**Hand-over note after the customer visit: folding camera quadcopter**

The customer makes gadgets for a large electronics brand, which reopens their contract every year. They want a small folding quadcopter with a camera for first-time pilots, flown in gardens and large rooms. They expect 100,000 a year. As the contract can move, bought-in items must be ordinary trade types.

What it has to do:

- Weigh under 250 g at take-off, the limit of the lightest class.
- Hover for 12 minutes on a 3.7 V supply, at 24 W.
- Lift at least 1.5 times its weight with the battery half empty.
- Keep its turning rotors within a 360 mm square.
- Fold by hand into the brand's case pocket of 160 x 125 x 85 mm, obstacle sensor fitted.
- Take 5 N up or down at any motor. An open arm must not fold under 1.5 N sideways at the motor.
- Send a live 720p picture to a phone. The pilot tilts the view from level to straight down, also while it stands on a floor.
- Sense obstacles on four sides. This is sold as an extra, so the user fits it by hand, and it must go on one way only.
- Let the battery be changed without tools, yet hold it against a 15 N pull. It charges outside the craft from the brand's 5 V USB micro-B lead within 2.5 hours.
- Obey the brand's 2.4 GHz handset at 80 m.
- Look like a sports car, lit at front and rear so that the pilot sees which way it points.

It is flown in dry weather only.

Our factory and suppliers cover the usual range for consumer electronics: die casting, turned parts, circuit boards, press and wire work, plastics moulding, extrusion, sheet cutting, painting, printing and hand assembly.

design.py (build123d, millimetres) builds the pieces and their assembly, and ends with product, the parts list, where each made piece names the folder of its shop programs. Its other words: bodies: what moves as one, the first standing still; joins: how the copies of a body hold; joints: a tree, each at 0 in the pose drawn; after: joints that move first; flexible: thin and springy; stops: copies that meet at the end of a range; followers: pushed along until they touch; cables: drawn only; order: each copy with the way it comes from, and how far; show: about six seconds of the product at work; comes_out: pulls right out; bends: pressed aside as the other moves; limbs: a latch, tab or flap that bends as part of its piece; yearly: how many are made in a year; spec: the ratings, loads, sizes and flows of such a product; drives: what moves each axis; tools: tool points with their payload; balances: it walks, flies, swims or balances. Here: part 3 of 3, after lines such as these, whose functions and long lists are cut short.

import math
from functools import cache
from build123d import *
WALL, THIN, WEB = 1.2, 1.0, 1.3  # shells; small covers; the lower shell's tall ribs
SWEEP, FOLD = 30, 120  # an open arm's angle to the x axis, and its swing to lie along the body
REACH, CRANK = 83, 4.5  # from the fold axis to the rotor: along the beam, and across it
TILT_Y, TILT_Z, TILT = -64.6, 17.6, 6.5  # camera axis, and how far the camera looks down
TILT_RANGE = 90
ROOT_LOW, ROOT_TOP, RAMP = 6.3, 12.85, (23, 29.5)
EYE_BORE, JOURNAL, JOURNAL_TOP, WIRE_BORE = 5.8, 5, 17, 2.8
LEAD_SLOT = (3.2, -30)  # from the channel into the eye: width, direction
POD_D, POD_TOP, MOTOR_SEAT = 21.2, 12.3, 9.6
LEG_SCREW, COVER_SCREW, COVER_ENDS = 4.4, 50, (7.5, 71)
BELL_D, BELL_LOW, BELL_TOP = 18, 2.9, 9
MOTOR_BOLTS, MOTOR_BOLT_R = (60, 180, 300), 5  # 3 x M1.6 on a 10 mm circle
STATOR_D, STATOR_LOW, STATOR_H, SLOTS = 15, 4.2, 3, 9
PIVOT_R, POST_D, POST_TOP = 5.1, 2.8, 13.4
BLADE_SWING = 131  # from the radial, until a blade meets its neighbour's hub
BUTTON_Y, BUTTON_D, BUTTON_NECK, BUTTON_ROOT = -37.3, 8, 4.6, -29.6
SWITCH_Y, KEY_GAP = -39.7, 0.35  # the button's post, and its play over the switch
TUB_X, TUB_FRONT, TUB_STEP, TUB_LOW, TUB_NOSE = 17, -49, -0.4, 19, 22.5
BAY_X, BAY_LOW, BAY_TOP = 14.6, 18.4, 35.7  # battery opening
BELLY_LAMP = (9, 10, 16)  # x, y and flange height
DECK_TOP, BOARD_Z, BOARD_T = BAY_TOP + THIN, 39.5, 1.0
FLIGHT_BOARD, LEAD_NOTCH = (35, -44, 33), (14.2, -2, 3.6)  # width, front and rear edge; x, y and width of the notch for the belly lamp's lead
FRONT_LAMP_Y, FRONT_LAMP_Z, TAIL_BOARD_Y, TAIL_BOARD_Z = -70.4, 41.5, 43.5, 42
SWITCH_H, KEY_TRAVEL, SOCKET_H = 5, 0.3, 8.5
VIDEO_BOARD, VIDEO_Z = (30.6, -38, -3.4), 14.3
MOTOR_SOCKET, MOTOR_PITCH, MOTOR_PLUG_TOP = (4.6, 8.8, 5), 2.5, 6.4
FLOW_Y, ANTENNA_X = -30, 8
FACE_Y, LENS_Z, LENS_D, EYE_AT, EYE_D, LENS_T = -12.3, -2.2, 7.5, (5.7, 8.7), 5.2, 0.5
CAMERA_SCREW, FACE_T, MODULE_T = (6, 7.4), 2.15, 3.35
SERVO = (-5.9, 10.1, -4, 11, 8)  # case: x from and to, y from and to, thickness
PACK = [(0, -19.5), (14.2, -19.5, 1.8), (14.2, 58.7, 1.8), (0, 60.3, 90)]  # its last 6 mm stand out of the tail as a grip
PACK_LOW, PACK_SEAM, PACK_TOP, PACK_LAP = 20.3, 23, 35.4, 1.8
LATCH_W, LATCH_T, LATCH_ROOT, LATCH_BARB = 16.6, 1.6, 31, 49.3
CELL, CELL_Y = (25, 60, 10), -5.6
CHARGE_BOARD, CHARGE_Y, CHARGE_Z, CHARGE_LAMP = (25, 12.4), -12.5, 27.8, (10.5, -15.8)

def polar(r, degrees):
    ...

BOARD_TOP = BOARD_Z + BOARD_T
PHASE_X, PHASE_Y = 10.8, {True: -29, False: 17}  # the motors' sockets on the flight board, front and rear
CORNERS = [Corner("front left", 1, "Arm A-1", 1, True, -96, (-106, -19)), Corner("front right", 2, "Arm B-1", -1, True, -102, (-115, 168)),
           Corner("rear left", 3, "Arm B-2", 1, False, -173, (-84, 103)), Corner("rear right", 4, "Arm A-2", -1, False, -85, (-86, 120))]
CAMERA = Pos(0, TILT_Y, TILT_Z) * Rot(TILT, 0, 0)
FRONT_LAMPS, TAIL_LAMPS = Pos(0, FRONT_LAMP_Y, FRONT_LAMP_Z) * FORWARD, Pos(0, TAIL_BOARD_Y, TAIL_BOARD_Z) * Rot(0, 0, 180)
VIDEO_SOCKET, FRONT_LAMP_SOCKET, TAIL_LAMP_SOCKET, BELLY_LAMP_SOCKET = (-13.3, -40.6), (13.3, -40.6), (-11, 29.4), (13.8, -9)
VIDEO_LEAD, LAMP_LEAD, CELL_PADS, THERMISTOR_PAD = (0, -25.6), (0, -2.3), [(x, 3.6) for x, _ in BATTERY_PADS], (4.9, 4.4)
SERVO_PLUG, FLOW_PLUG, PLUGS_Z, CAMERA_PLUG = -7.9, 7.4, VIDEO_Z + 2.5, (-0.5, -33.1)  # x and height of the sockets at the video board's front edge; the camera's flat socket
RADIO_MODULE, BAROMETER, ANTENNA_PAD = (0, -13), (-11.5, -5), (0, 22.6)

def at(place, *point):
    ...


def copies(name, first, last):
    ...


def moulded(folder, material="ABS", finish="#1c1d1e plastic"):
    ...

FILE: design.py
def bought(name, finish, material, grams, **more):
    return {"bought": name, "finish": finish, "material": material, "grams": grams, **more}


def tapped(x, y, z0, z1):
    return {"male": False, "d": 1.6, "pitch": 0.35, "from": [x, y, z0], "to": [x, y, z1]}


def locked_screw(kind, grams):
    return bought(f"{kind} M1.6x3, cross recess, with nylon locking patch", "chrome", "steel", grams, threads=[{"male": True, "d": 1.6, "pitch": 0.35, "from": [0, 0, 0], "to": [0, 0, -3]}])


def put(names, way, travel=20):
    return {"put": names if isinstance(names, list) else [names], "from": list(way), "travel": travel}


UP, DOWN, AHEAD, ASTERN = (0, 0, 1), (0, 0, -1), (0, -1, 0), (0, 1, 0)
LOOK = [0, -math.cos(math.radians(TILT)), -math.sin(math.radians(TILT))]
BEHIND = [-v for v in LOOK]
MOTOR, SERVO_NAME = "brushless outrunner motor 1503, 4000 rpm/V, 3.7 V 6 A", "micro servo motor 2 g, 3.7 V 0.2 A, 20 N mm"
SWITCH, HEADER = "tactile switch 6 x 6 x 5, 12 V 50 mA", "long pin header 1 x 4, pitch 2.54, 3 A"
LATCH_LIFT, BUTTON_PRESS = 5.5, 3.8  # degrees: 1.65 at the barb; 0.64 at the post


def motor_fixed(c):
    return [f"Motor {part}-{c.n}" for part in ("base", "stator", "winding")] + copies("Motor bearing", 2 * c.n - 1, 2 * c.n)


def motor_turning(c):
    return [f"Motor {part}-{c.n}" for part in ("bell", "magnet", "clip")]


def blades_of(c):
    return copies("Blade A" if c.hand > 0 else "Blade B", *((1, 2) if c.front else (3, 4)))


def leg_of(c):
    return f"Leg-{c.n}" if c.front else f"Foot-{c.n - 2}"


def corner_bodies(c):
    return {f"{c.name} arm": [c.arm, f"Arm cover-{c.n}", f"Cover screw-{c.n}", leg_of(c), f"Leg screw-{c.n}", *motor_fixed(c), *copies("Motor screw", 3 * c.n - 2, 3 * c.n)],
            f"{c.name} rotor": motor_turning(c) + copies("Blade screw", 2 * c.n - 1, 2 * c.n),
            **{f"{c.name} blade {k + 1}": [blade] for k, blade in enumerate(blades_of(c))}}


def corner_joints(c):
    """A front arm folds over the rear one, which must be folded first."""
    behind = CORNERS[c.n + 1] if c.front else None
    first = {**behind.stowed, f"{behind.name} fold": FOLD} if behind else {}
    return [{"name": f"{c.name} fold", "type": "hinge", "on": "body", "moves": f"{c.name} arm", "at": at(c.hinge, 0, 0, (ROOT_LOW + ROOT_TOP) / 2), "axis": [0, 0, c.hand], "range": [0, FOLD],
             "after": {**c.stowed, **first}, "holds_by": [f"Detent leaf-{c.n}", c.arm], "lifted": True},
            {"name": f"{c.name} rotor", "type": "hinge", "on": f"{c.name} arm", "moves": f"{c.name} rotor", "at": at(c.motor, 0, 0, STATOR_LOW), "axis": [0, 0, 1]},
            *({"name": f"{c.name} blade {k + 1}", "type": "hinge", "on": f"{c.name} rotor", "moves": f"{c.name} blade {k + 1}", "at": at(place, 0, 0, 2), "axis": [0, 0, 1],
               "range": [-BLADE_SWING - c.swing[k], BLADE_SWING - c.swing[k]], "after": {f"{c.name} blade {2 - k}": -c.swing[1 - k]}}
              for k, place in enumerate(c.blades))]


def arm_steps(c):
    """The arm is built aside and set on its post; its leaves go in behind it, and its cap is screwed down before the next arm comes."""
    return [{"group": f"{c.name} arm", "steps": [
        {"put": [c.arm]}, put(motor_fixed(c) + motor_turning(c), UP), put(copies("Motor screw", 3 * c.n - 2, 3 * c.n), DOWN),
        put(f"Arm cover-{c.n}", DOWN), put(f"Cover screw-{c.n}", DOWN), put(leg_of(c), DOWN), put(f"Leg screw-{c.n}", DOWN, 35)]},
        put(f"@{c.name} arm", UP, 45), put(f"Backing leaf-{c.n}", UP), put(f"Detent leaf-{c.n}", UP), put(c.arm.replace("Arm", "Hinge cap"), UP), put(f"Cap screw-{c.n}", UP)]


def cable(d, colour, *spots):
    """A lead through (body, point, direction)."""
    return {"d": d, "finish": f"{colour} rubber", "through": [[body, [round(v, 2) for v in point], [round(v, 3) for v in way]] for body, point, way in spots]}


def phase_lead(c, k):
    """24 AWG, from the notch in the motor's base along the channel, up through the journal and into the motor's plug."""
    arm, h, s, lane, middle = f"{c.name} arm", c.hand, c.side, 1.05 * (k - 1), k == 1
    local = lambda x, y, z, way: (arm, at(c.hinge, x, h * y, z), at(Rot(0, 0, c.heading), way[0], h * way[1], way[2]))
    in_slot = lambda along: at(Rot(0, 0, LEAD_SLOT[1]), along, lane / 2, 0)[:2]
    x, y, z = at(c.pivot)
    toward, bundle = 1 if c.front else -1, 0.6 if middle else -0.3  # in the journal the three lie as a triangle
    plug, top, across_hinge = (s * PHASE_X, PHASE_Y[c.front] + MOTOR_PITCH * (k - 1)), BOARD_TOP + MOTOR_PLUG_TOP, y + lane / 2
    spots = [local(REACH - 7.9, lane - CRANK, MOTOR_SEAT + 3, DOWN), local(REACH - 7.9, lane - CRANK, MOTOR_SEAT - 0.6, DOWN), local(REACH - 11.1, lane - CRANK, 5.8, (-1, 0, 0)),
             local(COVER_SCREW, -CRANK + (2.7 if k else -2.7), 7.5 + 1.5 * middle, (-1, 0, 0)), local(RAMP[1], lane - CRANK, 9.3, (-1, 0, 0)), local(11, lane / 2 - CRANK + 0.4, 9.3 + 0.9 * middle, (-1, 0.1, 0)),
             local(*in_slot(bundle + 3.1), 9.3 + 0.9 * middle, (*polar(-1, LEAD_SLOT[1]), 0)), local(*in_slot(bundle), 12.4 + 0.9 * middle, UP),
             ("body", (x + s * bundle, across_hinge, z + JOURNAL_TOP - 1), UP), ("body", (x - s * 3.4, across_hinge, z + 19.1 + 0.9 * middle), (-s, 0, 0))]
    if c.front:
        spots += [("body", (s * (PHASE_X + 2.4), plug[1] - 2.4, top + 3.4), (-s, 1, 0))]
    else:
        spots += [("body", (s * 20.2, y + lane, z + 19.1 + 0.6 * middle), (-s, 0, 0)), ("body", (s * 17.1, y + lane, z + 22.4 + 0.6 * middle), UP), ("body", (s * 17.1, y + lane, BOARD_TOP + 1), UP),
                  ("body", (s * (14.2 - lane), y - 6, top + 1.6), (-0.3 * s, -1, 0.4)), ("body", (s * (PHASE_X + 0.5 - lane / 2), plug[1] + 3.4, top + 3.4), AHEAD)]
    return cable(1, ("red", "black", "white")[k], *spots, ("body", (*plug, top), DOWN))


def frame_lead(d, colour, *spots):
    return cable(d, colour, *(("body", point, way) for point, way in spots))


def from_socket(socket, k):
    """A core's first stretch, up out of a socket on the flight board."""
    return [((socket[0] + k, socket[1], z), UP) for z in (BOARD_TOP, BOARD_TOP + 6)]


def video_lead(k, colour):
    """One core from the flight board over its front edge to the video board; its loop lets the belly come off far enough to unplug it."""
    x, (plug_x, y), front = 0.75 * k - 5.4, VIDEO_LEAD, FLIGHT_BOARD[1] - 2
    return frame_lead(0.7, colour, *from_socket(VIDEO_SOCKET, k), ((VIDEO_SOCKET[0] + k, front + 2.7, BOARD_TOP + 8.7), AHEAD), ((VIDEO_SOCKET[0] + k + 0.5, front, BOARD_TOP + 6), DOWN), ((x, front, 28.4), DOWN),
                      ((x, front + 3, 25.4), ASTERN), ((plug_x + k - 0.8, y - 2.6, 22.6), (0.3, 1, -0.1)), ((plug_x + k, y, TUB_LOW + 0.8), DOWN), ((plug_x + k, y, VIDEO_Z + BOARD_T), DOWN))


def camera_lead(d, colour, start, lane, plug, *end):
    """Out of the camera through the hollow trunnion, along the right cheek's arm to the video board."""
    inside = [("camera", at(CAMERA, *point), at(Rot(TILT, 0, 0), *way)) for point, way in start]
    z = TILT_Z + lane
    return cable(d, colour, *inside, ("body", (-12.5, TILT_Y - 0.9, z), (-1, 0, 0)), ("body", (-17, TILT_Y + 3.7, z), ASTERN), ("body", (-16.2, -55, z), (0.2, 1, 0)),
                 ("body", (-15.1, -48.8, z), (0.1, 1, 0)), ("body", ((plug - 14.2) / 2, -43, z - 0.3), (1, 0.5, 0)), ("body", (plug, VIDEO_BOARD[1] + 1, PLUGS_Z), ASTERN), *(("body", *spot) for spot in end))


STOWED = {k: v for c in CORNERS for k, v in c.stowed.items()}
SPREAD = {k: v for c in CORNERS for k, v in c.spread.items()}
PACK_COPIES = ["Pack tray-1", "Pack cover-1", "Cell-1", "Charge board-1", "Power socket-1", "USB socket-1"]
TWIN = [(-0.5, "red"), (0.5, "black")]  # the two cores of a lamp's lead
LAMP_WHITE, LAMP_RED = "#f4f4f0 plastic", "#c4121a plastic"  # front and status lamps; tail


def folds(front, angle):
    return {f"{c.name} fold": angle for c in CORNERS if c.front == front}


def spun(turns):
    return {f"{c.name} rotor": -c.hand * 360 * turns for c in CORNERS}


product = {
    "name": "Folding camera quadcopter",
    "yearly": 100000,
    "pieces": {
        "Lower shell": moulded("lower_shell"), "Upper shell": moulded("upper_shell"), "Nose": moulded("nose"), "Deck": moulded("deck"),
        "Windscreen": moulded("windscreen", "PC", LAMP_WHITE), "Tail lens": moulded("tail_lens", "PC", LAMP_RED), "Diffuser": moulded("diffuser", "PC", LAMP_WHITE),
        "Arm A": moulded("arm_a"), "Arm B": moulded("arm_b"), "Arm cover": moulded("arm_cover"), "Leg": moulded("leg"), "Foot": moulded("foot"),
        "Hinge cap A": moulded("hinge_cap_a"), "Hinge cap B": moulded("hinge_cap_b"),
        "Blade A": moulded("blade_a", "PA6", "#252627 plastic"), "Blade B": moulded("blade_b", "PA6", "#252627 plastic"),
        "Belly tray": moulded("belly_tray"), "Yoke cap": moulded("yoke_cap"), "Cheek cap": moulded("cheek_cap"),
        "Camera front": moulded("camera_front"), "Camera back": moulded("camera_back"),
        "Head base": moulded("head_base"), "Head cap": moulded("head_cap"), "Pack tray": moulded("pack_tray"), "Pack cover": moulded("pack_cover"),
        "Lens window": {"folder": "lens_window", "material": "PC", "finish": "clear"},
        "Dummy lens": {"folder": "dummy_lens", "material": "PC", "finish": "#70747a plastic"},
        **{f"{name} leaf": {"folder": f"{name.lower()}_leaf", "material": "spring steel", "finish": "blackened steel", "flexible": True} for name in ("Detent", "Backing")},
        **{f"{name} board": {"folder": f"{name.lower()}_board", "material": "FR4", "finish": "green plastic"} for name in ("Flight", "Video", "Lamp", "Head", "Charge")},
        "Motor base": bought(MOTOR, "aluminium", "aluminium", 1.1, threads=[tapped(*polar(MOTOR_BOLT_R, a), 0, 2) for a in MOTOR_BOLTS]),
        "Motor bearing": bought(MOTOR, "steel", "steel", 0.12), "Motor stator": bought(MOTOR, "blackened steel", "steel", 1.7), "Motor winding": bought(MOTOR, "copper", "copper", 1.3),
        "Motor bell": bought(MOTOR, "chrome", "steel", 2.6, threads=[tapped(s * PIVOT_R, 0, POST_TOP, BELL_TOP) for s in (1, -1)]),
        "Motor magnet": bought(MOTOR, "steel", "steel", 1.05), "Motor clip": bought(MOTOR, "blackened steel", "steel", 0.01),
        "Servo case": bought(SERVO_NAME, "#28408c plastic", "ABS", 1.9), "Servo horn": bought(SERVO_NAME, "black plastic", "acetal (POM)", 0.2),
        "Camera module": bought("camera module 720p, 8 x 8, JPEG on an 8-bit parallel port, 2.8 V 0.1 W, with 24-way lead and plug", "black plastic", "ABS", 0.6),
        "Flow sensor": bought("optical flow sensor module, 8 x 8, serial output, 3.3 V 0.1 W, with lead", "black plastic", "ABS", 0.6),
        "Cell": bought("lithium polymer cell 102560, 3.7 V 1500 mAh 20C, with 30 A protection circuit and thermistor", "aluminium", "aluminium", 30),
        "Power plug": bought("battery blade plug, 2 poles, 30 A, on legs", "black plastic", "PA6", 1.2), "Power socket": bought("battery blade socket, 2 poles, 30 A", "black plastic", "PA6", 0.6),
        "USB socket": bought("USB micro-B socket, upright, 5 V 1.8 A", "steel", "steel", 0.3),
        "Power switch": bought(SWITCH, "black plastic", "PA6", 0.15), "Switch key": bought(SWITCH, "black plastic", "PA6", 0.05),
        "Motor socket": bought("keyed pin header, 3 poles, pitch 2.5, 7 A", "white plastic", "PA6", 0.2), "Motor plug": bought("keyed crimp housing, 3 poles, pitch 2.5, 7 A", "white plastic", "PA6", 0.2),
        "Head socket": bought("socket strip 1 x 4, pitch 2.54, 3 A", "black plastic", "PA6", 0.3),
        "Head plug": bought(HEADER, "black plastic", "PA6", 0.08), "Head pin": bought(HEADER, "brass", "brass", 0.06),
        "IR emitter": bought("infrared LED 3 mm, 940 nm, 1.3 V 20 mA", "#101018 plastic", "PC", 0.1), "IR receiver": bought("infrared receiver 38 kHz with dome, 3.3 V 1 mA", "#101018 plastic", "PC", 0.2),
        "Belly lamp": {"bought": "LED 5", "finish": "clear"},
        "Barometer pad": bought("open-cell foam pad 6 x 6 x 3 with a pocket, adhesive on its rim only", "black rubber", "foam", 0.01),
        "Blade screw": locked_screw("wafer-head screw", 0.1), "Motor screw": locked_screw("pan-head screw ISO 7045", 0.1), "Board screw": {"bought": "TAPPING 1.4x4"},
        "Nose screw": {"bought": "TAPPING 1.4x6"}, "Cap screw": {"bought": "TAPPING 1.4x6"}, "Shell screw": {"bought": "TAPPING 1.7x8", "finish": "blackened steel"},
        **{f"{name} screw": {"bought": "TAPPING 1.7x6", "finish": "blackened steel"} for name in ("Leg", "Belly")},
        **{f"{name} screw": {"bought": "TAPPING 1.4x5", "finish": "blackened steel"} for name in ("Cover", "Deck", "Cheek", "Camera")},
    },
    "bodies": {"body": ["Lower shell-1"], **{k: v for c in CORNERS for k, v in corner_bodies(c).items()},
               "camera": ["Camera front-1", "Camera back-1", "Lens window-1", "Camera module-1", "Servo case-1", *copies("Dummy lens", 1, 2), *copies("Camera screw", 1, 2)],
               "pack": PACK_COPIES, "switch key": ["Switch key-1"]},
    "joins": [["Windscreen-1", "Upper shell-1", "glue"], ["Tail lens-1", "Upper shell-1", "glue"], ["Diffuser-1", "Nose-1", "glue"], ["Belly lamp-1", "Lower shell-1", "glue"],
              *([f"Arm cover-{c.n}", c.arm, "glue"] for c in CORNERS), *([f"Motor plug-{c.n}", f"Motor socket-{c.n}", "press"] for c in CORNERS),
              *([part, "Flight board-1", "solder"] for part in ("Power switch-1", "Head socket-1", "Power plug-1", *copies("Motor socket", 1, 4))),
              ["Barometer pad-1", "Flight board-1", "glue"], ["Servo horn-1", "Belly tray-1", "press"],
              *([cap, "Belly tray-1", "glue"] for cap in copies("Cheek cap", 1, 2)), ["Flow sensor-1", "Belly tray-1", "glue"],
              *([part, "Camera front-1", "glue"] for part in ("Lens window-1", "Camera module-1", *copies("Dummy lens", 1, 2))), ["Servo case-1", "Camera back-1", "glue"],
              *([part, "Head board-1", "solder"] for part in (*copies("Head pin", 1, 4), "IR receiver-1", *copies("IR emitter", 1, 4))),
              ["Head cap-1", "Head base-1", "glue"], *([pin, "Head socket-1", "press"] for pin in copies("Head pin", 1, 4)),  # the head pulls off by hand: the socket's springs hold its pins
              ["Cell-1", "Pack cover-1", "glue"], ["Pack tray-1", "Pack cover-1", "glue"],  # double-sided tape; solvent cement on the lip
              ["Power socket-1", "Charge board-1", "solder"], ["USB socket-1", "Charge board-1", "solder"]],
    "joints": [*(j for c in CORNERS for j in corner_joints(c)),
               {"name": "camera tilt", "type": "hinge", "on": "body", "moves": "camera", "at": at(CAMERA), "axis": [1, 0, 0], "range": [-TILT, TILT_RANGE - TILT]},
               {"name": "pack slide", "type": "slide", "on": "body", "moves": "pack", "at": [0, 15, (PACK_LOW + PACK_TOP) / 2], "axis": [0, 1, 0], "range": [0, 75], "comes_out": True,
                "after": {"pack latch": LATCH_LIFT}},
               {"name": "switch key", "type": "slide", "on": "body", "moves": "switch key", "at": [0, SWITCH_Y, BOARD_TOP + 3], "axis": DOWN, "range": [0, KEY_TRAVEL]}],
    "followers": [{"joint": "switch key", "between": ["Switch key-1", "power button"], "toward": -1}],
    "limbs": [{"name": "pack latch", "of": "Pack tray-1", "box": [[-LATCH_W / 2 - 0.4, LATCH_ROOT + 1, 15], [LATCH_W / 2 + 0.4, PACK[-1][1] + 1, PACK_SEAM]], "at": [0, LATCH_ROOT + 1, PACK_LOW + THIN / 2],
               "axis": [1, 0, 0], "range": [0, LATCH_LIFT]},
              {"name": "power button", "of": "Upper shell-1", "box": [[-BUTTON_D / 2 - 0.1, BUTTON_Y - BUTTON_D / 2 - 0.1, BOARD_TOP], [BUTTON_D / 2 + 0.1, BUTTON_ROOT - 0.5, 56]],
               "at": [0, BUTTON_ROOT - 0.5, 53.5], "axis": [1, 0, 0], "range": [0, BUTTON_PRESS]}],
    "stops": [*({"joint": f"{c.name} fold", "at": end, "between": [c.arm, "Lower shell-1"]} for c in CORNERS for end in (0, FOLD)),
              *({"joint": f"{c.name} blade {k + 1}", "at": end - c.swing[k], "between": blades_of(c)} for c in CORNERS for k in (0, 1) for end in (-BLADE_SWING, BLADE_SWING)),
              *({"joint": "switch key", "at": end, "between": ["Switch key-1", "Power switch-1"]} for end in (0, KEY_TRAVEL)),
              {"joint": "pack slide", "at": 0, "between": ["Power socket-1", "Power plug-1"]}],
    # The two leaves give 24 N a mm: the nose presses with 8 N in a notch and 20 N between the two. It holds the arm with 65 N mm by shape, and with 150 N mm (1.8 N at the rotor) with friction
    "bends": [[f"Detent leaf-{c.n}", c.arm] for c in CORNERS],
    # A rotor gives 2.4 N mm an ampere: 8 N mm at the 3.5 A of full thrust, 14 N mm at the 6 A to which its controller holds it by its shunt; 14,800 rpm unloaded
    "drives": [*({"joint": f"{c.name} rotor", "by": [f"Motor stator-{c.n}", f"Motor bell-{c.n}"], "rated": 0.008, "peak": 0.014, "speed": 88800} for c in CORNERS),
               {"joint": "camera tilt", "by": ["Servo horn-1", "Servo case-1"], "rated": 0.01, "peak": 0.02, "speed": 90}],
    "tools": [{"on": "Lens window-1", "at": at(CAMERA, 0, FACE_Y, LENS_Z), "payload_kg": 0}],
    "balances": True,

    # Rails: VBAT, 3.7 V from the cell by the blade plug: about 7 A in hover, 14 A at full thrust and 25 A with all bridges at their limit, against 30 A of cell, protection and plug.
    #        VSW, the same behind the power latch, 1 A; it feeds the current amplifiers, and from it come 3.0 V at 0.1 A for the flight controller, and 4.2 V at 0.7 A from a step-up converter that works down to an empty cell.
    #        From the 4.2 V, the video board's regulators give 3.3 V at 0.4 A, and 2.8 V and 1.5 V at 0.05 A for the camera.
    #        5 V from the USB socket to the pack's charger, which gives 1 A and watches the cell's thermistor.
    # Each motor: a bridge of three P and three N transistors with its own controller, shunt and current amplifier on the flight board, by a plug and three phase leads through the arm's journal.
    # Tilt servo and front camera: the video board, by their leads through the right trunnion. Downward flow sensor: the video board, by its own lead.
    # Video board: 4.2 V and a serial line from the flight board, by a four-core lead through the floor. Lamps: a switch transistor on the flight board, by twin leads; the belly lamp's plug has three poles, so that it fits only its own socket.
    # Obstacle head: 3.0 V and two signals by its four-pin plug. Power button: it sets the power latch, which the flight controller holds and, at the next press, drops.
    # With the latch dropped, the bridges' controllers get no throttle and sleep, and resistors hold every gate off; pulling the pack cuts everything.
    "cables": [
        *(phase_lead(c, k) for c in CORNERS for k in range(3)),
        *(cable(d, colour, ("pack", (x, CELL_Y, CHARGE_Z + z), AHEAD), ("pack", (x, CHARGE_Y, CHARGE_Z + z), AHEAD))
          for (x, z), d, colour in zip((*CELL_PADS, THERMISTOR_PAD), (2.3, 2.3, 0.7), ("red", "black", "white"))),
        *(video_lead(k, colour) for k, colour in ((-1.5, "red"), (-0.5, "black"), (0.5, "white"), (1.5, "yellow"))),
        *(frame_lead(0.7, colour, *from_socket(FRONT_LAMP_SOCKET, k), ((FRONT_LAMP_SOCKET[0] + k - 0.5, -43.4, BOARD_TOP + 8.7), (-0.3, -1, 0)),
                     ((1.8 * k, -66, FRONT_LAMP_Z + LAMP_LEAD[1]), AHEAD), (at(FRONT_LAMPS, 1.8 * k, LAMP_LEAD[1], 0), AHEAD)) for k, colour in TWIN),
        frame_lead(0.6, "white", ((*ANTENNA_PAD, BOARD_TOP), UP), ((*ANTENNA_PAD, 46.5), UP), ((0, 27.6, 51.5), ASTERN), ((0, 44.7, 50.5), ASTERN)),  # a quarter wave at 2.4 GHz; its end is free
        *(frame_lead(0.7, colour, *from_socket(TAIL_LAMP_SOCKET, k), ((TAIL_LAMP_SOCKET[0] + k + 2, TAIL_LAMP_SOCKET[1] + 2, BOARD_TOP + 8.7), (1, 1, 0)),
                     ((-2 - 1.8 * k, 42.5, BOARD_TOP + 6.6 + k), (0.5, 1, 0)), (at(TAIL_LAMPS, 1.8 * k, LAMP_LEAD[1], BOARD_T), DOWN)) for k, colour in TWIN),
        *(frame_lead(0.7, colour, ((BELLY_LAMP[0] + 0.25, BELLY_LAMP[1] + 2.5 * k, 17.6), (1, 0, 0)), ((15.1, 7 + 2 * k, 21), (0, -0.8, 1)),
                     *(((x, LEAD_NOTCH[1] + 2 * k, z), UP) for x, z in ((15.1, BAY_TOP - 4), (15.8, BOARD_TOP + 5))),
                     ((BELLY_LAMP_SOCKET[0] + 1 + k, BELLY_LAMP_SOCKET[1] + 3, BOARD_TOP + 9), (-0.3, -1, 0)), *((p, DOWN) for p, _ in from_socket(BELLY_LAMP_SOCKET, 2 * k)[::-1])) for k, colour in TWIN),
        camera_lead(1.5, "black", [((0, FACE_Y + FACE_T + MODULE_T, LENS_Z), (-1, 0.4, 0)), ((SERVO[0], SERVO[2] - 0.8, -1.6), (-1, 0.3, 0.2)), ((-9, -1.8, -0.8), (-1, 0.9, 0.3))],
                    -0.6, CAMERA_PLUG[0], ((*CAMERA_PLUG, VIDEO_Z + BOARD_T + 0.8), (0, 1, -0.5))),
        *(camera_lead(0.55, colour, [((SERVO[0], -0.5, lane), (-1, 0, 0))], lane, SERVO_PLUG + k) for k, lane, colour in ((-1, 0.3, "brown"), (0, 0.85, "red"), (1, 1.4, "orange"))),
        frame_lead(0.6, "black", ((4, FLOW_Y - 2, VIDEO_Z - 1.2), (1, 0, 0)), ((FLOW_PLUG, -36, 12), (0, -1, -0.3)), ((FLOW_PLUG, -39, 11.2), AHEAD), ((FLOW_PLUG, -41.8, 14), UP),
                   ((FLOW_PLUG, -39, PLUGS_Z), ASTERN), ((FLOW_PLUG, VIDEO_BOARD[1] + 1, PLUGS_Z), ASTERN)),
        frame_lead(0.5, "grey", ((5, RADIO_MODULE[1] + 5, VIDEO_Z + 3.4), (0.8, 0.6, 0)), ((ANTENNA_X, -2.9, VIDEO_Z + 0.8), DOWN), ((ANTENNA_X, -3.1, 10.8), DOWN), ((ANTENNA_X, 0, 7.9), (0, 1, -0.3)), ((ANTENNA_X, 15.8, 3.5), (0, 1, -0.28))),  # Wi-Fi aerial, from the module's own coaxial socket
    ],
    # Each lead goes in with its piece and is plugged before the shell over it closes. A motor's crimped leads pass the journal and the cap, and then click into their plug; leads are not listed
    "order": [
        {"put": ["Lower shell-1"]}, put("Belly lamp-1", UP, 40), *(step for c in CORNERS for step in arm_steps(c)),
        {"group": "nose", "steps": [{"put": ["Nose-1"]}, put("Diffuser-1", ASTERN), put("Lamp board-1", ASTERN)]}, put("@nose", AHEAD), put(copies("Nose screw", 1, 2), ASTERN),
        put("Deck-1", UP), put(copies("Deck screw", 1, 4), UP),
        {"group": "flight board", "steps": [{"put": ["Flight board-1"]}, put(["Power switch-1", "Switch key-1"], UP),
                                            put(["Head socket-1", "Barometer pad-1", *copies("Motor socket", 1, 4)], UP), put("Power plug-1", DOWN)]},
        put("@flight board", UP, 30), put("Lamp board-2", UP), put(copies("Board screw", 1, 6), UP), put(copies("Motor plug", 1, 4), UP),
        {"group": "top", "steps": [{"put": ["Upper shell-1"]}, put("Windscreen-1", DOWN, 45), put("Tail lens-1", UP)]}, put("@top", UP, 40), put(copies("Shell screw", 1, 6), DOWN, 40),
        {"group": "belly", "steps": [
            {"put": ["Belly tray-1"]}, put("Flow sensor-1", UP), put("Video board-1", UP),
            {"group": "camera", "steps": [{"put": ["Camera front-1"]}, put(["Lens window-1", *copies("Dummy lens", 1, 2)], LOOK), put("Camera module-1", BEHIND),
                                          put(["Servo case-1", "Servo horn-1"], BEHIND), put("Camera back-1", BEHIND), put(copies("Camera screw", 1, 2), BEHIND)]},
            put("@camera", UP, 30), put("Yoke cap-1", UP, 30), put(copies("Cheek screw", 1, 2), UP), put("Cheek cap-1", (1, 0, 0)), put("Cheek cap-2", (-1, 0, 0))]},
        put("@belly", DOWN, 40), put(copies("Belly screw", 1, 4), DOWN),
        put([b for c in CORNERS for b in blades_of(c)], UP), put(copies("Blade screw", 1, 8), UP),
        {"group": "head", "steps": [
            {"put": ["Head base-1"]},
            {"group": "head board", "steps": [{"put": ["Head board-1"]}, put(["Head plug-1", *copies("Head pin", 1, 4)], DOWN), put(["IR receiver-1", *copies("IR emitter", 1, 4)], UP)]},
            put("@head board", UP, 30), put("Head cap-1", UP)]},
        put("@head", UP, 30),
        {"group": "pack", "steps": [  # the cell's leads are soldered to the charger on the bench, and both go into the cover together
            {"put": ["Pack cover-1"]},
            {"group": "charger", "steps": [{"put": ["Charge board-1"]}, put(["Power socket-1", "USB socket-1"], AHEAD)]}, put(["@charger", "Cell-1"], DOWN), put("Pack tray-1", DOWN)]},
        put("@pack", ASTERN, 80),
    ],
    "show": [{"move": STOWED, "seconds": 0.4}, {"move": folds(False, FOLD), "seconds": 0.6}, {"move": folds(True, FOLD), "seconds": 0.6},
             {"move": folds(True, 0), "seconds": 0.6}, {"move": folds(False, 0), "seconds": 0.6}, {"move": {"power button": BUTTON_PRESS}, "seconds": 0.15},
             {"move": {"power button": 0}, "light": True, "seconds": 0.15}, {"move": SPREAD, "seconds": 0.4},
             {"move": {**spun(4), "camera tilt": TILT_RANGE - TILT}, "seconds": 1.6, "steady": True}, {"move": {**spun(8), "camera tilt": 0}, "seconds": 1.6, "steady": True}],
    # A rotor lifts 0.46 N in hover, at about 6,600 rpm, and 0.77 N at the 8,600 rpm that a half-full cell gives as it sags to 3.3 V: 1.65 times the craft's weight in all
    "spec": {"grams": 170, "volts": 3.7, "watts": 24, "run_hours": 0.2},
}
